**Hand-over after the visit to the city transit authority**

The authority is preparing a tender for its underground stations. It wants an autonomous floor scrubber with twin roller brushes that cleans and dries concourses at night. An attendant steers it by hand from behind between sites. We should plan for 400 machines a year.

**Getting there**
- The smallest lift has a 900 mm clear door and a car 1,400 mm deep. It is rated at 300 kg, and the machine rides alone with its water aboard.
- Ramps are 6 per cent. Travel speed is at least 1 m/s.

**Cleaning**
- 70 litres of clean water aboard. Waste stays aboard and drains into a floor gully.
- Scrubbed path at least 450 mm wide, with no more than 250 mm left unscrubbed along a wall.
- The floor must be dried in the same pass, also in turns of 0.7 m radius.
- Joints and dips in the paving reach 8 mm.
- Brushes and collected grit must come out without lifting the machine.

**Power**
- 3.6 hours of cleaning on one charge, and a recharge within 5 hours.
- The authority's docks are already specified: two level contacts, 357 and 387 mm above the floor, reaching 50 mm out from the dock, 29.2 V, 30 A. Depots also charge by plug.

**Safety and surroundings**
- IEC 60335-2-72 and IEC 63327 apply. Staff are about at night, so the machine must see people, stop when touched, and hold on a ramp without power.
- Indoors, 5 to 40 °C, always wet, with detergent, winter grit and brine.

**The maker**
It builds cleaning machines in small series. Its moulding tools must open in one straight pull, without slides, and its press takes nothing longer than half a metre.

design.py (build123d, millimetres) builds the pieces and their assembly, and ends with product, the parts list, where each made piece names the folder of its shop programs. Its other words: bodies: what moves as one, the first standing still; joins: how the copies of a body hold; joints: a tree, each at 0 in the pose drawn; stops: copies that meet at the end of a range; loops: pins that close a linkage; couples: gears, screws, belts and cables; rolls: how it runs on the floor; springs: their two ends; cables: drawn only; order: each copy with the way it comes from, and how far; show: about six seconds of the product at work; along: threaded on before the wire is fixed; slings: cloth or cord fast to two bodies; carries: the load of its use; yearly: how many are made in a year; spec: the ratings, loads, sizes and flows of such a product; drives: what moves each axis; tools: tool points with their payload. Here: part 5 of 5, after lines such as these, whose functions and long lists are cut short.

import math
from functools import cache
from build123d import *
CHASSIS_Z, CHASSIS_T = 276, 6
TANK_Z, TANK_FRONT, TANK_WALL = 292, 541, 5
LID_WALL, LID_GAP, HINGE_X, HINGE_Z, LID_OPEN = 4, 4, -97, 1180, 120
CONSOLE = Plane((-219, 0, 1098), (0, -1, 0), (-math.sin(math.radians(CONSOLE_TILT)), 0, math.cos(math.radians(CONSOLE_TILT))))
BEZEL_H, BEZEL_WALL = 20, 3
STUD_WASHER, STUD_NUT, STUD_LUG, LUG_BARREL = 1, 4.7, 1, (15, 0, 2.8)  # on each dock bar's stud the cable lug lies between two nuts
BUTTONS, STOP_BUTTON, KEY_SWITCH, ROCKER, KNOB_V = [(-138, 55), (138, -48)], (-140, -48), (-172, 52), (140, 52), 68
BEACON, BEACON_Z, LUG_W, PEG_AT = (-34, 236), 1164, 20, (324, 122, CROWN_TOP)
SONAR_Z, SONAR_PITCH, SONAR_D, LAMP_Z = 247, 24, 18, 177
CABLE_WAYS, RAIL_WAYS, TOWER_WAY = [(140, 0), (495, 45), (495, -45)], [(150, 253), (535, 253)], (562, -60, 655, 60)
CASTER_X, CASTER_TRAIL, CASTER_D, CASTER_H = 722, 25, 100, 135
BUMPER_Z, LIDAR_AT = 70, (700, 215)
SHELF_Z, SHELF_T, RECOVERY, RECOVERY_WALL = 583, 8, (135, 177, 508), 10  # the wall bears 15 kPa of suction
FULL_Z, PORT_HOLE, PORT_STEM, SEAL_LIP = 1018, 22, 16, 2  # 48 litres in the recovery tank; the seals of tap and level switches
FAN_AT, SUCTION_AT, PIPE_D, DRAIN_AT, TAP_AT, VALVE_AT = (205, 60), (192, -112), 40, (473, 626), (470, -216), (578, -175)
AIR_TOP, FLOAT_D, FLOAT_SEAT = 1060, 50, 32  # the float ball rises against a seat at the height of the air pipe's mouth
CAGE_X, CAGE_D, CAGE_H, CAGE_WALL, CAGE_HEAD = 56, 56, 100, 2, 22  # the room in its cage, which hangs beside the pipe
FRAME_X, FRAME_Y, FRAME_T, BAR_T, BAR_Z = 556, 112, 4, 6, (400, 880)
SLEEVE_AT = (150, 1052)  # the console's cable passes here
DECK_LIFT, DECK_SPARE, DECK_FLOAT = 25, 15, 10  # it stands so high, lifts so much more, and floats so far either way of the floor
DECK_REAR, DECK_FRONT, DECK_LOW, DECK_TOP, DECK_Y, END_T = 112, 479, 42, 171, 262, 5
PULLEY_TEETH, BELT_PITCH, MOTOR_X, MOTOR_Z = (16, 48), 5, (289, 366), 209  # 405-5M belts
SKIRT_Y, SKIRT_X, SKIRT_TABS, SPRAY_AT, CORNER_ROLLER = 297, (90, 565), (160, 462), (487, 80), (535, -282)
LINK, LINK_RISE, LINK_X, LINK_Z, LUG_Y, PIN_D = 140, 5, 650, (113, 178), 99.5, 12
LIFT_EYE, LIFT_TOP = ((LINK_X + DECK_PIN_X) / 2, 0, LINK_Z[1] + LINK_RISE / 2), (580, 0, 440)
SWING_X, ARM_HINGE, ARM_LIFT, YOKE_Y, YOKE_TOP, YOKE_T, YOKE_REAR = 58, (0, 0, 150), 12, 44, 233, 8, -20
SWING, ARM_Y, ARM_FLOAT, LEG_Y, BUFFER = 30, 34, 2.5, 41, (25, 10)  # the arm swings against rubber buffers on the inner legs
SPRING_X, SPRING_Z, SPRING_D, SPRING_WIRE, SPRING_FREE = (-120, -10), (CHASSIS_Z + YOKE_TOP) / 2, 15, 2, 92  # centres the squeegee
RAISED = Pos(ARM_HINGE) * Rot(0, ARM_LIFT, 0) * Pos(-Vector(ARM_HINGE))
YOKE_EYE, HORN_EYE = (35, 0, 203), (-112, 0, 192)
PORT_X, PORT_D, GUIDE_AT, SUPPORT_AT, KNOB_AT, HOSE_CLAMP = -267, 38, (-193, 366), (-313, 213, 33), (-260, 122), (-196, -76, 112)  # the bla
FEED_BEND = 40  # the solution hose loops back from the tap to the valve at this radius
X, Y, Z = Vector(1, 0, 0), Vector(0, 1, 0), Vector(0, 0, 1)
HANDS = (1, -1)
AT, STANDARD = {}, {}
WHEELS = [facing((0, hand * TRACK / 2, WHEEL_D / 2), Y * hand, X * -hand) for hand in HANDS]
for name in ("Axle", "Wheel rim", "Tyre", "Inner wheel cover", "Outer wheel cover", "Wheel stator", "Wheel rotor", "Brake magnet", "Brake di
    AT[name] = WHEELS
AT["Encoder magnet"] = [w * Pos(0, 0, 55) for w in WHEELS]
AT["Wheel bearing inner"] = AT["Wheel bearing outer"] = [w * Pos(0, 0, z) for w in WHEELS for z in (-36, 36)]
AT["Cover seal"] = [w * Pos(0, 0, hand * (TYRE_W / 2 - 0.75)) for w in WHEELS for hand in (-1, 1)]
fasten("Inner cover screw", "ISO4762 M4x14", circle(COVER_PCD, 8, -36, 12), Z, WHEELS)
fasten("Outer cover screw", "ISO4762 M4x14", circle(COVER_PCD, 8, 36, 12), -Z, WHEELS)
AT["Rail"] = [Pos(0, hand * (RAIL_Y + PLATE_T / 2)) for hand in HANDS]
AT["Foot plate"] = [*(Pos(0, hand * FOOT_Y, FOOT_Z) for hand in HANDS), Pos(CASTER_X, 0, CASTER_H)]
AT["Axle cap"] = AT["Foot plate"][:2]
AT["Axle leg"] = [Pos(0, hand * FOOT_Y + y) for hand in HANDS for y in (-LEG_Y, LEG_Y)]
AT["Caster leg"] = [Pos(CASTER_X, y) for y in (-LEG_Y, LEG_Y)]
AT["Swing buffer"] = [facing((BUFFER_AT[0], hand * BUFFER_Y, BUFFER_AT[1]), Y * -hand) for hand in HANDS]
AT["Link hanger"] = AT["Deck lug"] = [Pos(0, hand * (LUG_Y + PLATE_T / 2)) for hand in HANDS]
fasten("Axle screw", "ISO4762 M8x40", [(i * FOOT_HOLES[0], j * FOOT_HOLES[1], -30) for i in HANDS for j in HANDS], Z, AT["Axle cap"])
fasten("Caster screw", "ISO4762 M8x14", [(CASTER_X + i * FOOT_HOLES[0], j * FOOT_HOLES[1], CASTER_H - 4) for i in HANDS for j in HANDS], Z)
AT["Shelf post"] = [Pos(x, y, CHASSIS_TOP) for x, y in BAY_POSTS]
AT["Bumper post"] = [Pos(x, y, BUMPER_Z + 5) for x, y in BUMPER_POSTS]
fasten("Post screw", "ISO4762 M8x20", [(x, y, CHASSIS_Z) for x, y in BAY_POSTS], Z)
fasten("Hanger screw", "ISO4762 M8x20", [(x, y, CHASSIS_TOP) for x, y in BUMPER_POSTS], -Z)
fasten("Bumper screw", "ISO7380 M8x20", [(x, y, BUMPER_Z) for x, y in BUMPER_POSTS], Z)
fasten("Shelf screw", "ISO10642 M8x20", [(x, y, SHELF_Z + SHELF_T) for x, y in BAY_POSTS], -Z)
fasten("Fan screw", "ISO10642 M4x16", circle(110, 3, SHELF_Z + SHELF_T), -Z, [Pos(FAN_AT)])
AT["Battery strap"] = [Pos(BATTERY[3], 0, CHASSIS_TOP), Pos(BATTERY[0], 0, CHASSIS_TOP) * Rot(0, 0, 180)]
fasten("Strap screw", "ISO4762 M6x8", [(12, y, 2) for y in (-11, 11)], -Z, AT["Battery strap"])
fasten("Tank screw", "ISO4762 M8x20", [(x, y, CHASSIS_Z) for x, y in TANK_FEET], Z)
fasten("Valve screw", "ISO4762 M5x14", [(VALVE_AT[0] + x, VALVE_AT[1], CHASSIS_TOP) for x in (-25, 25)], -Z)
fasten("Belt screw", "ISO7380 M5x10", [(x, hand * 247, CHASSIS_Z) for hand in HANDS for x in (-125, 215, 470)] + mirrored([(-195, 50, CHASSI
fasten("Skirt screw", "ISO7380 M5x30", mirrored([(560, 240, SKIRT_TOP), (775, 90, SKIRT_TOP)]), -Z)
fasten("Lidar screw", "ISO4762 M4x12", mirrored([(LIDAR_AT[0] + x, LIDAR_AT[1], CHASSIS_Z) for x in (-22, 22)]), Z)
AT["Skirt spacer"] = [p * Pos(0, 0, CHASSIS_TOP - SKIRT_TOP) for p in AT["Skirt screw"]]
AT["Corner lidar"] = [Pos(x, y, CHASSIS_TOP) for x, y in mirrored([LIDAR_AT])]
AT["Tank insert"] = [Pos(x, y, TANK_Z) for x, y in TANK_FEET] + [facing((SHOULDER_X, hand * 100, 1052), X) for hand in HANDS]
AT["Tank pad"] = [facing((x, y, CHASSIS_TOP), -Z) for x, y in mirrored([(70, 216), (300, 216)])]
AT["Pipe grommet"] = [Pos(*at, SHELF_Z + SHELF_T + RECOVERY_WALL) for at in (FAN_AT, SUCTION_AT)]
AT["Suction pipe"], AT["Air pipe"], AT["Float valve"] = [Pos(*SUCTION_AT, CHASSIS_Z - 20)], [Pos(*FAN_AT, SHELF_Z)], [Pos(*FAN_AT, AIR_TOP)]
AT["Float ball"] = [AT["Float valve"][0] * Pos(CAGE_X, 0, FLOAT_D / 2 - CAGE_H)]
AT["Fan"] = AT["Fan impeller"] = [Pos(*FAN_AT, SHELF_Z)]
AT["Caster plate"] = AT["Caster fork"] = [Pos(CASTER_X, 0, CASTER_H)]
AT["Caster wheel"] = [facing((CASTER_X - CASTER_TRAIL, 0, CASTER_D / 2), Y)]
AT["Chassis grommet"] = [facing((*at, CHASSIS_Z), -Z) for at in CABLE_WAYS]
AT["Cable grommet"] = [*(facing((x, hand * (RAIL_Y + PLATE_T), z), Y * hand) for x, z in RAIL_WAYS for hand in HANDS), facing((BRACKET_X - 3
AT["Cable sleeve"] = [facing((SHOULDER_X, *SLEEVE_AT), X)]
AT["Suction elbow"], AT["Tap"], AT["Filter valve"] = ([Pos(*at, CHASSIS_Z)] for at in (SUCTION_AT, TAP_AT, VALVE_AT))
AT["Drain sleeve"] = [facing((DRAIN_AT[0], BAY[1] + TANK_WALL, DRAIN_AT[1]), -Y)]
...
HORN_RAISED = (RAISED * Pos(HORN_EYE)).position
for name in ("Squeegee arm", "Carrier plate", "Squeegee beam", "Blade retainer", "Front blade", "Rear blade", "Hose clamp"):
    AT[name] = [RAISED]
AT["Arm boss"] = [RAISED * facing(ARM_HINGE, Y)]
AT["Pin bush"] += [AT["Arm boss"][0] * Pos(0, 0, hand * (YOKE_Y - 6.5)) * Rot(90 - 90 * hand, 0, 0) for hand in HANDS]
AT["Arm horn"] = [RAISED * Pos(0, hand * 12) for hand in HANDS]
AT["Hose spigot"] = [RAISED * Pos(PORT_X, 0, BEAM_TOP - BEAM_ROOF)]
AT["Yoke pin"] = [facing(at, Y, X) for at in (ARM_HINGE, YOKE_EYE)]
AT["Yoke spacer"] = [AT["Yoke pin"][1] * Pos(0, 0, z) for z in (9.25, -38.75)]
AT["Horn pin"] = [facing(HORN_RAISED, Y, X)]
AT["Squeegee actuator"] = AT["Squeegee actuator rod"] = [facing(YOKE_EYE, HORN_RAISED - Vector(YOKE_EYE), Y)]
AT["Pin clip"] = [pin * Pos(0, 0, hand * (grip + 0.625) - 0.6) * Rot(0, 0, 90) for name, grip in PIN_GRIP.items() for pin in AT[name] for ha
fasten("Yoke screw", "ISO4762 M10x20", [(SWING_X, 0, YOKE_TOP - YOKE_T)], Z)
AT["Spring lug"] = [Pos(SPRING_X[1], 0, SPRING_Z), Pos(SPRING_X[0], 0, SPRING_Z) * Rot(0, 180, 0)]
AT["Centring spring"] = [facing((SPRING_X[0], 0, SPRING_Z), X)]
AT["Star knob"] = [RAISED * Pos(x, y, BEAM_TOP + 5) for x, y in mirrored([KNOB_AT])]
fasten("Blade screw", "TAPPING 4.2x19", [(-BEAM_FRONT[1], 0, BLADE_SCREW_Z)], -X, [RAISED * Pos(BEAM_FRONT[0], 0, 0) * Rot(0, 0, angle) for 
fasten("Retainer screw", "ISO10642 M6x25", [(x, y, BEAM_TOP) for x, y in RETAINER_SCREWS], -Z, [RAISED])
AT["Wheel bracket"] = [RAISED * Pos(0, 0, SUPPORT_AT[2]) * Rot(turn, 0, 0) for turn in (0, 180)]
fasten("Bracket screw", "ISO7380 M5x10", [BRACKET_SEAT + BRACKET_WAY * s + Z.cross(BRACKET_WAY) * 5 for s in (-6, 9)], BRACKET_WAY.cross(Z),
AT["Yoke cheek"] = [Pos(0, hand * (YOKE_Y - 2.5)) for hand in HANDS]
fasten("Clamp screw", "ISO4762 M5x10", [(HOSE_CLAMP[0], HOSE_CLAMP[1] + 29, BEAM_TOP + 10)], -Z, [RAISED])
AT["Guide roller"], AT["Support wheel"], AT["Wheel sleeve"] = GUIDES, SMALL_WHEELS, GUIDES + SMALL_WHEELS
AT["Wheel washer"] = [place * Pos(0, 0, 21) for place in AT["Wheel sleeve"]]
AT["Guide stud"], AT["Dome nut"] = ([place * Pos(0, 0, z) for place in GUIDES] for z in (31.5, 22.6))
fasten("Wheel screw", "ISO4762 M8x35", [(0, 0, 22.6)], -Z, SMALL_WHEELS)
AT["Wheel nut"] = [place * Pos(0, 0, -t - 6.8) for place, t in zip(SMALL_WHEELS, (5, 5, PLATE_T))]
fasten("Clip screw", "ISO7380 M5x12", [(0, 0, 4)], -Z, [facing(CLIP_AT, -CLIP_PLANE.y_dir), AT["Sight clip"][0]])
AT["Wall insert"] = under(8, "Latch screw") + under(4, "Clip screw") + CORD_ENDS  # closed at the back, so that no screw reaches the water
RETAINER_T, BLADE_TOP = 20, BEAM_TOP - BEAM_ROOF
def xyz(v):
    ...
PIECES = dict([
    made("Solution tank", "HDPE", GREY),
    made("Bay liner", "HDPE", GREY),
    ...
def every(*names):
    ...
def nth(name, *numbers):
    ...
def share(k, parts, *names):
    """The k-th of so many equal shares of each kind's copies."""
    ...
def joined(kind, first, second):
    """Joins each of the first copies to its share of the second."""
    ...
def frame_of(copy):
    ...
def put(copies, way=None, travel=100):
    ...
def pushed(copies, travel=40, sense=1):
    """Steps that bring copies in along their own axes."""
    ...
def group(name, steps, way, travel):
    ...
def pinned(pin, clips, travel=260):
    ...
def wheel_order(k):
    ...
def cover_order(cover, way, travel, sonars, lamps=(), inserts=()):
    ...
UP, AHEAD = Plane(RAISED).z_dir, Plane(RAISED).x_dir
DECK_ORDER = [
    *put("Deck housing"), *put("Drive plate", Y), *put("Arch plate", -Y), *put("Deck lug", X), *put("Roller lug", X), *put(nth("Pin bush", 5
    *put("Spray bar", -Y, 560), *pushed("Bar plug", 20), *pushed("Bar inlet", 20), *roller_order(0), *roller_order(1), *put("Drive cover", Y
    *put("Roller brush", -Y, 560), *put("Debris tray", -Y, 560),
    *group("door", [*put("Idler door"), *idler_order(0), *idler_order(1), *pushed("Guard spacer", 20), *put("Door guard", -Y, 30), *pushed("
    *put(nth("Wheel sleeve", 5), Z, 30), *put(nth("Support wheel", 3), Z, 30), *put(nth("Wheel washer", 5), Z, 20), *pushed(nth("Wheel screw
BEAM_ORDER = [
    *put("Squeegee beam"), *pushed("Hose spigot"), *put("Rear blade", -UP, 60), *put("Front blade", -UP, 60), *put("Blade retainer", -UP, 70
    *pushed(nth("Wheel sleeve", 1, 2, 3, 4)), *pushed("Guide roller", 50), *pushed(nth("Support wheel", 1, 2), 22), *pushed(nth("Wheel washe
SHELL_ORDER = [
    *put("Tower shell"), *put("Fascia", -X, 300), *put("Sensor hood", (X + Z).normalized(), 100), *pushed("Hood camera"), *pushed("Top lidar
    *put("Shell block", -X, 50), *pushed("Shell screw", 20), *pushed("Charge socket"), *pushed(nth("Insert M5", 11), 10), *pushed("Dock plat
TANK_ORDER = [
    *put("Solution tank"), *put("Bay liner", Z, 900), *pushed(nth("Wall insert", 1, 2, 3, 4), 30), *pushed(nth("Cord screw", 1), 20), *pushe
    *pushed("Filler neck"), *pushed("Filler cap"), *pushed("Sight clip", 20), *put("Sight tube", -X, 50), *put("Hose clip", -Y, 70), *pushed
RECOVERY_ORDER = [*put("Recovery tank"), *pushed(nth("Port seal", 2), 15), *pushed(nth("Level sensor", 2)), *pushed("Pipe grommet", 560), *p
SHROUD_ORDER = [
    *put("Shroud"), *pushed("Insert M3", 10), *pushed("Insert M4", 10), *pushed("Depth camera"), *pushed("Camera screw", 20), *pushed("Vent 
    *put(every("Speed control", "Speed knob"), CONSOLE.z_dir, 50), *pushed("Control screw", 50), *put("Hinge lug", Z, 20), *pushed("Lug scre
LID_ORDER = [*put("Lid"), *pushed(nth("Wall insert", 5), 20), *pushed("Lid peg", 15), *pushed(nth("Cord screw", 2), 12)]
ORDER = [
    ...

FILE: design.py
    *wheel_order(0), *wheel_order(1), *put(every("Caster plate", "Caster fork", "Caster wheel"), -Z, 60), *pushed("Caster screw", 20),
    *put("Shelf post", Z), *pushed("Post screw"), *put("Filter valve", -Z), *pushed("Valve screw"), *put("Suction elbow", -Z), *pushed("Suction pipe", 60),
    *group("deck", DECK_ORDER, -Z, 260), *put(nth("Link frame", 2), -Z, 200), *pinned("Link pin-2", (3, 4)), *pinned("Link pin-4", (7, 8)),
    *put(every("Deck actuator", "Deck actuator rod"), Z, 820), {"put": nth("Link spacer", 1, 2), "path": [[39, 0, 0], [0, 0, -250]]}, *put(nth("Link spacer", 3, 4), X, 150), *pinned("Link pin-5", (9, 10)), *pinned("Link pin-6", (11, 12)),
    *put(nth("Link frame", 1), -Z, 130), *pinned("Link pin-1", (1, 2)), *pinned("Link pin-3", (5, 6)), *put("Bumper post", -Z), *pushed("Hanger screw"),
    *put("Battery", Z, 320), *put("Battery strap", Z, 320), *pushed("Strap screw"), *group("shelf", [*put("Shelf"), *put(every("Fan", "Fan impeller"), -Z, 20), *pushed("Fan screw", 20), *pushed("Air pipe", 20)], Z, 620), *pushed("Shelf screw"),
    *put(every(*UNITS, "Control board"), X, 150), *pushed("Unit screw", 140), *pushed("Board screw", 140),
    *pushed("Skirt spacer", 20), *cover_order("Front skirt", X, 320, (4, 5, 6, 10, 11, 12), (2, 4)), *pushed("Skirt screw"), *pushed("Corner lidar", 60), *pushed("Lidar screw", 20),
    *group("bumper", [*put("Bumper bar"), *put("Safety edge", X, 250)], -Z, 100), *pushed("Bumper screw"),
    *group("tank", TANK_ORDER, Z, 900), *pushed("Tank screw", 25),
    *cover_order("Left belt", Y, 100, (1, 2), (1,), (1, 2, 3)), *cover_order("Right belt", -Y, 100, (7, 8), (3,), (4, 5, 6)), *cover_order("Rear belt", -X, 120, (3, 9), (), (7, 8, 9, 10)),
    *({"put": every("Belt screw")[3 * k:3 * k + 3], "path": [[0, 0, -72], [0, hand * 90, 0]]} for k, hand in enumerate(HANDS)), {"put": every("Belt screw")[6:], "path": [[0, 0, -72], [-150, 0, 0]]},
    {"group": "tower", "steps": SHELL_ORDER}, {"put": ["@tower"], "path": [[0, 0, 11], [300, 0, 0]]}, *pushed("Lock screw", 25), *pushed("Charge flap"),
    *group("recovery", RECOVERY_ORDER, Z, 560), *put("Drain hose", -Y, 130), *pushed(every("Float valve", "Float ball"), 160),
    *put("Shroud bracket", -X), *pushed(nth("Cable grommet", 5), 20), *put("Shroud stay", -X), *pushed("Shroud nut", 10), *pushed("Yoke plate screw"), *group("shroud", SHROUD_ORDER, -X, 320), *pushed("Screw cup"), *pushed("Shroud screw"),
    *group("lid", LID_ORDER, Z, 150), *pushed("Hinge pin", 60, -1), {"put": every("Lid cord"), "in_place": "tied"},  # its eyelets go under their screws with the lid open
    *group("squeegee", BEAM_ORDER, -AHEAD, 200), *pushed("Star knob", 20), {"put": every("Suction hose"), "in_place": "threaded"}]

JOINS = [
    *(j for name in ("Rail", "Axle leg", "Caster leg", "Link hanger", "Tower frame") for j in joined("weld", name, "Chassis plate")), *joined("weld", "Axle leg", nth("Foot plate", 1, 2)), *joined("weld", "Caster leg", nth("Foot plate", 3)),

    *joined("weld", every("Cross bar", "Lock arm"), "Tower frame"), *joined("weld", "Spring lug", every("Yoke plate", "Chassis plate")), *joined("rests", "Shell screw", "Cross bar"), *joined("press", "Board standoff", "Tower frame"), *joined("clamp", "Axle", "Axle cap"), *joined("glue", "Safety edge", "Bumper bar"),
    *joined("press", nth("Pin bush", 1, 3), nth("Link hanger", 1)), *joined("press", nth("Pin bush", 2, 4), nth("Link hanger", 2)), *joined("press", nth("Pin bush", 5, 7), nth("Deck lug", 1)), *joined("press", nth("Pin bush", 6, 8), nth("Deck lug", 2)), *joined("press", nth("Pin bush", 9, 10), "Arm boss"),
    *joined("press", "Chassis grommet", "Chassis plate"), *joined("press", "Cable grommet", [*every("Rail") * 2, "Shroud bracket-1"]),
    *joined("snap", "Pin clip", every("Link pin", "Yoke pin", "Horn pin")),
    *(j for name in ("Wheel stator", "Wheel bearing inner") for j in joined("press", name, "Axle")), *joined("glue", "Brake magnet", "Axle"), *joined("glue", "Wheel encoder", "Axle"), *joined("press", "Tyre", "Wheel rim"), *joined("glue", "Wheel rotor", "Wheel rim"),
    *joined("press", nth("Wheel bearing outer", 1, 3), "Inner wheel cover"), *joined("press", nth("Wheel bearing outer", 2, 4), "Outer wheel cover"), *joined("press", "Axle seal", "Inner wheel cover"), *joined("glue", "Brake disc", "Outer wheel cover"), *joined("glue", "Encoder magnet", "Outer wheel cover"),
    *joined("press", "Shaft bearing outer", "Bearing housing"), *joined("press", "Shaft bearing inner", "Brush shaft"), *joined("press", "Swing bearing outer", "Swing housing"), *joined("press", "Swing bearing inner", "Swing shaft"),
    *joined("press", "Idler bearing inner", "Idler stub"), *joined("press", "Idler bearing outer", "Idler hub"),
    *joined("rests", "Roller brush", "Idler hub"),  # a slip fit; the idler's bearing and the door keep both in
    *joined("press", "Drive pin", "Brush shaft"), *joined("press", "Strip nut", "Skirt rail"),
    *(j for name in ("Drive plate", "Arch plate", "Deck lug", "Roller lug") for j in joined("weld", name, "Deck housing")), *joined("rests", "Debris tray", "Deck housing"), *joined("press", "Bar plug", "Spray bar"), *joined("weld", "Bar inlet", "Spray bar"),
    *(j for name in ("Arm boss", "Arm horn", "Carrier plate") for j in joined("weld", name, "Squeegee arm")), *joined("weld", "Yoke cheek", "Yoke plate"), *joined("clamp", "Rear blade", "Blade retainer"), *joined("glue", "Hose spigot", "Squeegee beam"), *joined("press", "Suction hose", "Hose spigot"),
    *joined("weld", "Bay liner", "Solution tank"), *(j for name in ("Cable sleeve", "Drain sleeve", "Tank insert", "Filler neck") for j in joined("weld", name, "Solution tank")), *joined("weld", every("Cable sleeve", "Drain sleeve"), "Bay liner"), *joined("glue", "Tank pad", "Chassis plate"),
    *joined("weld", "Wall insert", every("Solution tank") * 3 + every("Bay liner", "Lid")), *joined("press", "Port seal", every("Solution tank", "Recovery tank", "Solution tank")),
    *joined("press", every("Level sensor", "Tap"), "Port seal"), *joined("press", "Sight tube", "Solution tank"), *joined("snap", "Filler cap", "Filler neck"),
    *joined("rests", "Recovery tank", "Shelf"), *joined("press", "Lid gasket", "Recovery tank"), *joined("press", "Pipe grommet", "Recovery tank"), *joined("press", "Drain hose", "Recovery tank"),
    *joined("press", "Float valve", "Air pipe"), *joined("glue", "Suction elbow", "Suction pipe"), *joined("glue", every("Air pipe", "Suction pipe"), every("Shelf", "Chassis plate")), *joined("weld", "Latch hood", "Solution tank"),
    *(j for name in ("Fascia", "Shell block") for j in joined("glue", name, "Tower shell")), *(j for name in ("Sensor hood", "Spine light", "Eye light") for j in joined("glue", name, "Fascia")),
    *(j for name in ("Hood camera", "Top lidar") for j in joined("glue", name, "Sensor hood")), *joined("snap", "Charge socket", "Tower shell"), *joined("press", "Charge flap", "Charge socket"), *joined("solder", "Dock screw", "Dock bar"),
    *(j for cover, sonars, lamps in (("Left belt", (1, 2), (1,)), ("Right belt", (7, 8), (3,)), ("Rear belt", (3, 9), ()), ("Front skirt", (4, 5, 6, 10, 11, 12), (2, 4))) for j in joined("snap", nth("Sonar", *sonars) + nth("Corner lamp", *lamps), cover)),
    *joined("press", "Finger grip", "Shroud"), *joined("glue", "Touch screen", "Console bezel"), *joined("snap", "Rocker switch", "Console bezel"), *joined("snap", "Beacon", "Beacon bracket"), *joined("press", "Hinge pin", "Hinge lug"), *joined("snap", "Lid peg", "Lid"),
    *joined("press", every("Insert M3", "Insert M4"), "Shroud"), *joined("press", "Insert M5", every("Left belt") * 3 + every("Right belt") * 3 + every("Rear belt") * 4 + every("Tower shell")),  # the inserts are set with heat
    *joined("press", "Shroud nut", every("Shroud bracket") * 2 + every("Shroud stay"))]

WHEEL_PARTS = ("Wheel rim", "Tyre", "Inner wheel cover", "Outer wheel cover", "Wheel rotor", "Brake disc", "Encoder magnet", "Axle seal", "Cover seal", "Wheel bearing outer", "Inner cover screw", "Outer cover screw")
ROLLER_PARTS = ("Roller brush", "Brush shaft", "Drive hub", "Drive pin", "Brush pulley", "Idler hub", "Idler bearing outer", "Shaft bearing inner")
SIDES, ENDS, SMALL = ("left", "right"), ("rear", "front"), ("left support wheel", "right support wheel", "corner roller")
BODIES = {
    "frame": every("Chassis plate"), "lid": every("Lid", "Lid peg") + ["Wall insert-5", "Cord screw-2"], "knob": every("Speed knob"), "impeller": every("Fan impeller"), "float": every("Float ball"), "caster": every("Caster fork"), "caster wheel": every("Caster wheel"),
    **{f"{SIDES[k]} wheel": share(k, 2, *WHEEL_PARTS) for k in (0, 1)},
    "lower link": nth("Link frame", 1) + nth("Link pin", 1, 3) + nth("Pin clip", 1, 2, 5, 6), "upper link": nth("Link frame", 2) + nth("Link pin", 2, 4, 5) + nth("Pin clip", 3, 4, 7, 8, 9, 10) + nth("Link spacer", 1, 2),
    "deck actuator": every("Deck actuator"), "deck rod": every("Deck actuator rod"),
    "deck": every(
        "Deck housing", "Drive plate", "Arch plate", "Deck lug", "Roller lug", "Idler door", "Door guard", "Drive cover", "Debris tray", "Spray bar", "Bar plug", "Bar inlet", "Skirt rail", "Side skirt", "Clamp strip", "Brush motor", "Toothed belt",
        "Idler stub", "Idler bearing inner", "Guard spacer", "Left rail spacer", "Right rail spacer", "Housing screw", "Motor screw", "Stub screw", "Door screw", "Guard screw", "Drive cover screw", "Left rail screw", "Right rail screw", "Strip screw",
        "Strip nut", "Bearing housing", "Shaft bearing outer") + nth("Pin bush", 5, 6, 7, 8) + ["Wheel sleeve-5", "Wheel washer-5", "Wheel screw-3", "Wheel nut-3"],
    **{f"{ENDS[k]} roller": share(k, 2, *ROLLER_PARTS) + nth("Set screw", k + 3) for k in (0, 1)}, **{f"{ENDS[k]} motor": share(k, 2, "Brush motor rotor", "Motor pulley") + nth("Set screw", k + 1) for k in (0, 1)},
    "yoke": every("Yoke plate", "Yoke cheek", "Swing shaft", "Yoke screw", "Yoke pin", "Yoke spacer", "Swing bearing inner") + nth("Spring lug", 1) + nth("Pin clip", 13, 14, 15, 16),
    "squeegee actuator": every("Squeegee actuator"), "squeegee rod": every("Squeegee actuator rod"),
    "squeegee": every(
        "Squeegee arm", "Arm boss", "Arm horn", "Horn pin", "Carrier plate", "Squeegee beam", "Blade retainer", "Rear blade", "Front blade", "Hose spigot", "Suction hose", "Hose clamp", "Clamp screw", "Star knob", "Wheel bracket", "Bracket screw", "Retainer screw", "Blade screw", "Guide stud", "Dome nut")
    + nth("Pin bush", 9, 10) + nth("Pin clip", 17, 18) + nth("Wheel sleeve", 1, 2, 3, 4) + nth("Wheel washer", 1, 2, 3, 4) + nth("Wheel screw", 1, 2) + nth("Wheel nut", 1, 2),
    **{f"{SIDES[k]} guide roller": nth("Guide roller", k + 1) for k in (0, 1)}, **{name: nth("Support wheel", k + 1) for k, name in enumerate(SMALL)}}


def joint(name, on, moves, at, axis, kind="hinge", **more):
    return {"name": name, "type": kind, "on": on, "moves": moves, "at": xyz(at), "axis": xyz(axis), **more}


def spinning(body, on, copy):
    return joint(body, on, body, frame_of(copy).origin, frame_of(copy).z_dir)


# Each actuator runs on past the floor, so that its pin is free in the slotted eye: the deck then scrubs with its own weight, less what the skirts bear (25 kg), and the squeegee rides on its wheels.
DECK_STROKE = [-DECK_SPARE / 2, (DECK_LIFT + DECK_FLOAT) / 2]
SQUEEGEE_STROKE = round((Vector(HORN_EYE) - Vector(YOKE_EYE)).length - (HORN_RAISED - Vector(YOKE_EYE)).length, 2)
FLOAT_RISE = round(CAGE_H - FLOAT_D / 2 - math.sqrt(FLOAT_D ** 2 - FLOAT_SEAT ** 2) / 2, 2)
JOINTS = [
    *(joint(f"{SIDES[k]} wheel", "frame", f"{SIDES[k]} wheel", WHEELS[k].position, Y) for k in (0, 1)),
    joint("caster swivel", "frame", "caster", (CASTER_X, 0, CASTER_H), Z), spinning("caster wheel", "caster", "Caster wheel-1"),
    *(joint(name, "frame", name, (LINK_X, 0, z), Y) for name, z in zip(("lower link", "upper link"), LINK_Z)), joint("deck pivot", "upper link", "deck", AT["Link pin"][3].position, Y),
    joint("deck actuator pivot", "frame", "deck actuator", LIFT_TOP, Y), joint("deck lift", "deck actuator", "deck rod", LIFT_EYE, frame_of("Deck actuator-1").z_dir, "slide", range=DECK_STROKE),
    *(spinning(f"{ENDS[k]} {body}", "deck", f"{name}-{k + 1}") for k in (0, 1) for body, name in (("roller", "Brush shaft"), ("motor", "Brush motor"))),
    joint("squeegee swing", "frame", "yoke", SWING_POST.position, Z, range=[-SWING, SWING]), joint("squeegee hinge", "yoke", "squeegee", ARM_HINGE, Y),
    joint("squeegee actuator pivot", "yoke", "squeegee actuator", YOKE_EYE, Y), joint("squeegee lift", "squeegee actuator", "squeegee rod", HORN_RAISED, frame_of("Squeegee actuator-1").z_dir, "slide", range=[0, SQUEEGEE_STROKE + ARM_FLOAT]),
    *(spinning(f"{SIDES[k]} guide roller", "squeegee", f"Guide roller-{k + 1}") for k in (0, 1)), *(spinning(name, "deck" if k == 2 else "squeegee", f"Support wheel-{k + 1}") for k, name in enumerate(SMALL)),
    joint("fan", "frame", "impeller", AT["Fan"][0].position, Z), joint("lid", "frame", "lid", (HINGE_X, 0, HINGE_Z), -Y, range=[0, LID_OPEN], holds_by="hand"),
    joint("float", "frame", "float", AT["Float ball"][0].position, Z, "slide", range=[0, FLOAT_RISE], holds_by="load"),
    joint("speed knob", "frame", "knob", CONSOLE.from_local_coords((200, KNOB_V, 3)), Y, holds_by=["Speed control-1", "Speed knob-1"])]
DRIVES = [
    *({"joint": f"{SIDES[k]} wheel", "by": share(k, 2, "Wheel stator", "Wheel rotor"), "rated": 14, "peak": 30, "speed": 690, "brake": True} for k in (0, 1)),
    *({"joint": f"{ENDS[k]} roller", "by": share(k, 2, "Brush motor", "Brush motor rotor"), "rated": 3.1, "peak": 7.5, "speed": 3600, "brake": False} for k in (0, 1)),
    {"joint": "deck lift", "by": every("Deck actuator", "Deck actuator rod"), "rated": 750, "peak": 1500, "speed": 5, "brake": True},
    {"joint": "squeegee lift", "by": every("Squeegee actuator", "Squeegee actuator rod"), "rated": 400, "peak": 800, "speed": 3, "brake": True},
    {"joint": "fan", "by": every("Fan", "Fan impeller"), "rated": 0.24, "peak": 0.4, "speed": 108000, "brake": False}]


def lead(d, *points, finish="black rubber"):
    """A cable through points, each (x, y, z) or ((x, y, z), direction), and on the frame unless a body's name comes first."""
    rows = [(p[0], *p[1:]) if isinstance(p, tuple) and isinstance(p[0], str) else ("frame", *p) if isinstance(p, tuple) and len(p) == 2 else ("frame", p) for p in points]
    at = [Vector(row[1]) for row in rows]
    legs = [(b - a).normalized() for a, b in zip(at, at[1:])]
    ways = [Vector(row[2]) if len(row) > 2 else a + b for row, a, b in zip(rows, legs[:1] + legs, legs + legs[-1:])]
    return {"d": d, "finish": finish, "through": [[row[0], xyz(p), xyz(way.normalized())] for row, p, way in zip(rows, at, ways)]}


def socket(unit, y):
    """On the control board, y is the socket's name."""
    if unit == "Control board":
        return AT[unit][0].position + Vector(1.6, *SOCKETS[y])
    _, z, _, height, depth = UNITS[unit]
    return Vector(FRAME_X + FRAME_T + depth + 5, y, z - height / 2 + 12)


def jumper(d, a, b, **words):
    """A lead between two sockets in the tower."""
    start, end = socket(*a), socket(*b)
    way, reach = (end - start - X * (end.X - start.X)), max(start.X, end.X)
    bow = min(way.length / 2, 40)
    turns = [Vector(reach + bow, p.Y, p.Z) + way.normalized() * (bow * hand) for p, hand in zip((start, end), HANDS)]
    return lead(d, (start, X), *((p, way) for p in turns[:1 + (way.length > 100)]), (end, -X), **words)


def riser(unit, y, name=None):
    """From a socket down the tower, through the chassis and back between the rails."""
    start = socket(unit, name or y)
    return [(start, X), (Vector(660, y, start.Z - 45), -Z), (Vector(640, y, 290), -Z), (Vector(600, y, 250), -X)]


def behind(copy, depth, sense=-1):
    """Where a lead leaves the back of a sensor, lamp or control (sense 1: where it arrives)."""
    frame = frame_of(copy)
    at = frame.origin - frame.z_dir * depth + frame.x_dir * (SONAR_PITCH / 2 * copy.startswith("Sonar"))
    if copy == "Sonar-2":  # its lead leaves upward, clear of the lifted drive cover
        return at + frame.z_dir * 1.5 + Vector(0, 0, SONAR_D / 2), Z * -sense
    return at, frame.z_dir * sense


def wheel_lead(k):
    hand = HANDS[k]
    return lead(
        7, *riser("Wheel driver", hand * 50), ((190, hand * 45, 253), -X), ((RAIL_WAYS[0][0], hand * 75, 253), Y * hand), ((112, hand * 100, 235), (-1, 0, -1)), ((76, hand * 92, 170), -Z), ((45, hand * 72, 108), (-1, hand * -0.5, -0.6)),
        ((0, hand * 100, 100), Y * hand), ((0, hand * 125, 100), Y * hand), ((0, hand * 221, 100), Y * hand))


def motor_lead(k):
    x = MOTOR_X[k]
    return lead(7, *riser("Brush driver", 28 + 12 * k), ((x + 140, 20, 235), -X), ((x + 60, 10, 210), -X), ("deck", (x, 60, 205), Y), ("deck", (x, DECK_Y - 160, 205), Y))


def belt_chain(k):
    """The sonars and lamps of one side, looped from one to the next."""
    hand, copy = HANDS[k], lambda n: f"Sonar-{6 * k + n}"
    chain = [(copy(6), 7), (copy(5), 7), (f"Corner lamp-{2 * k + 2}", 14), (copy(4), 7), (copy(2), 7), (copy(1), 7), (f"Corner lamp-{2 * k + 1}", 14), (copy(3), 7)]
    ways = {2: [((668, hand * 262, 238), (-1, hand * 0.2, 0.4))], 3: [((590, hand * 258, 264), -X), ((420, hand * 254, 270), -X), ((345, hand * 274, 270), -X)], 4: [((240, hand * 276, 270), -X), ((70, hand * 262, 255), -X)]}
    first = lead(4, *riser("Control board", hand * 34, SIDES[k].title() + " belt")[:2], ((640, hand * 34, 300), -Z), ((675, hand * 22, 245), X), ((770, hand * 22, 245), X), behind(*chain[0], 1))
    return [first, *(lead(3, behind(*a), *ways.get(n, []), behind(*b, 1)) for n, (a, b) in enumerate(zip(chain, chain[1:])))]


def in_tower(d, unit, y, end, *between):
    return lead(d, (socket(unit, y), X), *between, end)


def on_console(u, v, n):
    return CONSOLE.from_local_coords((u, v, n)), CONSOLE.z_dir


def on_charge_socket(u, v):
    return TOWER_FLANK.from_local_coords((u, v, -30)), TOWER_FLANK.z_dir


JUNCTION = (Vector(10, SLEEVE_AT[0], SLEEVE_AT[1]), -X)  # the console's leads fan out here from one loom, which runs on to computer and control board
# Rails: battery 25.6 V, 100 A fuse -> contactor (125 A) -> wheel driver 2 x 30 A, brush driver 3 x 25 A and 2 x 8 A.
# Ahead of the contactor, on the 10 A fuse: converter 12 V 10 A -> computer (lidars, cameras on USB, screen); control board 24 V 2 A.
# On the 40 A fuse, behind a diode that keeps them dead off the dock: socket and dock bars 29.2 V 30 A.
# Returns: battery minus -> wheel driver -> socket, upper dock bar and brush driver -> converter, whose two-core leads feed computer and control board.
# Wheel driver: one hybrid cable a wheel, through its axle, for phases, brake and encoder. Brush driver: both roller motors, fan and both actuators.
# Control board: CAN to computer and drivers; valve, lamps, beacon; sonars on 12 V 0.5 A and RS-485; level switches, buttons, key, rocker, speed knob and the socket's pilot. Stop button and safety edge lie in series with the contactor's coil; without it the brakes close.
CABLES = [
    lead(8, *riser("Main fuse", 45), ((540, 45, 235), -X), ((CABLE_WAYS[1][0], 45, 279), Z), ((480, 45, 331), Z), finish="red rubber"), lead(8, *riser("Wheel driver", -42), ((540, -45, 235), -X), ((CABLE_WAYS[2][0], -45, 279), Z), ((480, -45, 331), Z)),
    jumper(8, ("Main fuse", 32), ("Contactor", -62), finish="red rubber"), jumper(7, ("Contactor", -70), ("Wheel driver", -66), finish="red rubber"), jumper(7, ("Contactor", -32), ("Brush driver", -20), finish="red rubber"), jumper(7, ("Wheel driver", -10), ("Brush driver", -6)),
    jumper(5, ("Main fuse", 68), ("Converter", 20), finish="red rubber"), jumper(5, ("Brush driver", -44), ("Converter", -20)), jumper(4, ("Converter", -45), ("Computer", -80)), jumper(4, ("Converter", 45), ("Control board", "24V")), jumper(3, ("Control board", "Coil"), ("Contactor", -42)),
    jumper(3, ("Control board", "Computer"), ("Computer", -20)), jumper(3, ("Control board", "Drivers"), ("Wheel driver", 8)), jumper(3, ("Wheel driver", 20), ("Brush driver", 10)),
    *map(wheel_lead, (0, 1)), *map(motor_lead, (0, 1)), *belt_chain(0), *belt_chain(1),
    lead(4, *riser("Brush driver", 60)[:2], ((680, 40, 430), -Z), ("deck actuator", (646, 0, 405), -X)),
    lead(4, *riser("Brush driver", -30), ((220, -30, 255), -X), ((140, -5, 225), (-1, 0, -0.6)), ("yoke", (70, 0, 180), -X), ("yoke", (30, 0, 174), -X), ("squeegee actuator", (0, 0, 192), Z)),
    lead(7, *riser("Brush driver", -54), ((190, -8, 245), -X), ((CABLE_WAYS[0][0] + 4, -7, 290), Z), ((170, 20, 400), Z), ((*FAN_AT, SHELF_Z - 130), Z)),
    lead(8, *riser("Control board", 54, "Console"), ((190, 8, 245), -X), ((CABLE_WAYS[0][0] - 4, 6, 290), Z), ((124, 60, 450), Z), ((123.5, 70, 600), Z), ((126, 100, 900), Z), ((128, 140, 1020), (0, 0.3, 1)), ((108, *SLEEVE_AT), -X), ((75, *SLEEVE_AT), -X), JUNCTION),
    *(lead(3, JUNCTION, (Vector(-50, 0.5 * (150 - u), 1075), (0, -150 - u, 0) if u > -100 else -X), on_console(u, v, n)) for u, v, n in ((0, 0, -32), (*STOP_BUTTON, -38), (*KEY_SWITCH, -38), (*ROCKER, -30), *((*at, -38) for at in BUTTONS), (186, KNOB_V, -BEZEL_H))),
    lead(3, JUNCTION, ((BEACON[0], 186, 1120), Z), ((BEACON[0], 186, 1144), Z), ((BEACON[0], 200, 1156), Y), ((BEACON[0], BEACON[1] - 10, 1158), Y)),
    *(lead(4, JUNCTION, *between, behind(f"Depth camera-{k + 1}", 24, 1)) for k, between in enumerate(([((-30, 170, 1010), -Z)], [((-25, 70, 1060), -Y), ((-25, -90, 1060), -Y), ((-30, -170, 1010), -Z)], [((-50, 60, 1040), (-1, -1, -0.5))]))),
    lead(3, ((130, 0, FULL_Z), Y), ((126, 120, 1056), Y), ((108, SLEEVE_AT[0] - 3, SLEEVE_AT[1] + 6), -X), ((70, SLEEVE_AT[0] - 3, SLEEVE_AT[1] + 6), -X), JUNCTION),
    lead(3, (socket("Control board", "Solution"), X), ((660, 25, 800), (0.5, 0.5, -1)), ((690, 60, 700), -Z), ((690, 150, 560), -Z), ((600, 180, 350), (-1, 0, -0.6)), ((546, 180, 335), -X)),
    lead(3, *riser("Control board", -25, "Valve")[:3], ((590, -35, 253), -X), ((RAIL_WAYS[1][0], -75, 253), -Y), ((560, -125, 256), (0.5, -1, 0)), ((VALVE_AT[0], VALVE_AT[1] + 16, 258), -Y)),
    lead(4, *riser("Control board", 12, "Safety edge")[:2], ((655, 28, 400), -Z), ((648, 28, 285), -Z), ((690, 10, 225), X), ((775, 10, 225), X), ((798, 60, 180), (0.2, 0.8, -1)), ((806, 110, 95), (0.3, 0.2, -1)), ((824, 120, 80), X)),
    *(in_tower(4, "Computer", hand * 70, ((LIDAR_AT[0] - 27, hand * LIDAR_AT[1], 318), X), ((690, hand * 80, 780), -Z), ((695, hand * 135, 620), -Z), ((630, hand * 200, 370), -Z)) for hand in HANDS),
    in_tower(4, "Computer", -8, behind("Top lidar-1", 6, 1), ((650, -8, 910), Z)), in_tower(4, "Computer", 8, behind("Hood camera-1", 11, 1), ((660, 4, 910), (0.3, 0, 1))), in_tower(4, "Computer", 20, behind("Hood camera-2", 11, 1), ((730, 0, 845), X)),
    in_tower(3, "Control board", "Lamps", ((745, 0, 740), X)), *(in_tower(3, "Control board", name, ((733, hand * 144, 848), X), ((680, hand * 100, 810), (0.6, hand, 0.6))) for hand, name in zip(HANDS, ("Left eye", "Right eye"))),
    in_tower(7, "Main fuse", 56, on_charge_socket(0, -8), ((700, 20, 520), (0.2, -1, 0.5)), ((705, -110, 590), -Y)),
    in_tower(7, "Wheel driver", -58, on_charge_socket(0, 8), ((685, -115, 650), (0, -1, -0.3))), in_tower(3, "Control board", "Pilot", on_charge_socket(10, 0), ((675, -90, 700), (0, -1, -1))),
    *(in_tower(6, unit, y, ((lug * Pos(LUG_BARREL)).position, Y * -hand), ((700, hand * 70, 440), (1, 0, -1)), ((755, hand * 65, lug.position.Z + 15), (1, -0.4 * hand, -0.6)))
      for (unit, y), lug, hand in zip((("Main fuse", 38), ("Wheel driver", -28)), AT["Dock lug"], HANDS)),

    # hoses: suction from the squeegee to the elbow, a stretch hose that is one with the ribbed length
    # solution from the tap through the valve to the spray bar
    lead(38, ("squeegee", (RAISED * Pos(HOSE_CLAMP)).position + AHEAD * 20, AHEAD), ((-55, -148, 195), (1, -0.1, 0.25)), ((50, -148, 220), X), ((SUCTION_AT[0] - 56, SUCTION_AT[1], CHASSIS_Z - 50), X)),
    lead(10, *((Vector(*TAP_AT, CHASSIS_Z - 40) + Vector(step) * FEED_BEND, way) for step, way in (((0, 0, 0), -Z), ((-1, 0, -1), -X), ((-2, 1, -0.8), (0, 1, 0.25)), ((-1, 2, -0.3), (1, 0, 0.35)))), ((VALVE_AT[0] - 48, VALVE_AT[1], CHASSIS_Z - 22), X), finish="clear"),
    lead(10, ((VALVE_AT[0] + 48, VALVE_AT[1], CHASSIS_Z - 22), X), ((662, -175, 215), -Z), ((600, -175, 165), -X), ((535, -175, 165), -X), ("deck", (SPRAY_AT[0], VALVE_AT[1], SPRAY_AT[1] + 27), -Z), finish="clear")]

product = {
    "name": "Autonomous floor scrubber with twin roller brushes",
    "yearly": 400,
    "pieces": PIECES,
    "bodies": BODIES,
    "joins": JOINS,
    "joints": JOINTS,
    "stops": [
        *({"joint": "squeegee swing", "at": -hand * SWING, "between": ["Squeegee arm-1", f"Swing buffer-{k + 1}"]} for k, hand in enumerate(HANDS)),
        {"joint": "lid", "at": 0, "between": ["Lid-1", "Lid gasket-1"]}],
    "slings": [["Lid cord-1", "frame", "lid"]],
    "springs": [{"copy": "Centring spring-1", "from": ["frame", [SPRING_X[0], 0, SPRING_Z]], "to": ["yoke", [SPRING_X[1], 0, SPRING_Z]]}],
    # the actuators' pins stand here at the outer ends of their slots, where they hang while lifted
    "loops": [{"between": bodies, "at": xyz(at), "axis": [0, 1, 0]} for bodies, at in ((["lower link", "deck"], AT["Link pin"][2].position), (["deck rod", "upper link"], LIFT_EYE), (["squeegee rod", "squeegee"], HORN_RAISED))],
    "couples": [{"follows": f"{ENDS[k]} motor", "drive": f"{ENDS[k]} roller", "between": share(k, 2, "Motor pulley", "Brush pulley"), "belt": f"Toothed belt-{k + 1}"} for k in (0, 1)],
    "rolls": {"along": [1, 0, 0], "wheels": [["left wheel", "Tyre-1"], ["right wheel", "Tyre-2"], ["caster wheel", "Caster wheel-1"]]},
    "drives": DRIVES,
    "tools": [{"on": "Solution tank-1", "at": [60, 0, 560], "payload_kg": 70}],
    "cables": CABLES,
    "order": ORDER,
    "carries": [{"on": ["Shelf-1"], "newtons": 550}],
    "show": [
        {"move": {"deck lift": DECK_LIFT / 2, "squeegee lift": SQUEEGEE_STROKE - ARM_FLOAT}, "seconds": 1},  # the unbent lips just touch the floor
        {"move": {"roll": 500, "front roller": -1440, "rear roller": 1440, "fan": 3600, "squeegee swing": 20}, "seconds": 1.6, "steady": True},
        {"move": {"roll": 1000, "front roller": -2880, "rear roller": 2880, "fan": 7200, "squeegee swing": -20}, "seconds": 1.6, "steady": True},
        {"move": {"deck lift": 0, "squeegee lift": 0, "squeegee swing": 0}, "seconds": 1},
        {"move": {"lid": LID_OPEN}, "seconds": 1}],
    "spec": {"size": [1220, 850, 1210], "grams": 199000, "volts": 25.6, "watts": 850, "run_hours": 3.6, "flows": [
        {"of": "water", "bar": 0.1, "in": [*TAP_AT, TANK_Z + 6], "out": [SPRAY_AT[0], 25, SPRAY_AT[1] - 4.5], "bore": 2},
        {"of": "air", "bar": 0.15, "in": xyz((RAISED * Pos(PORT_X, 0, BLADE_TOP - 10)).position), "out": [*SUCTION_AT, CHASSIS_Z + 760], "bore": 28}]},
}
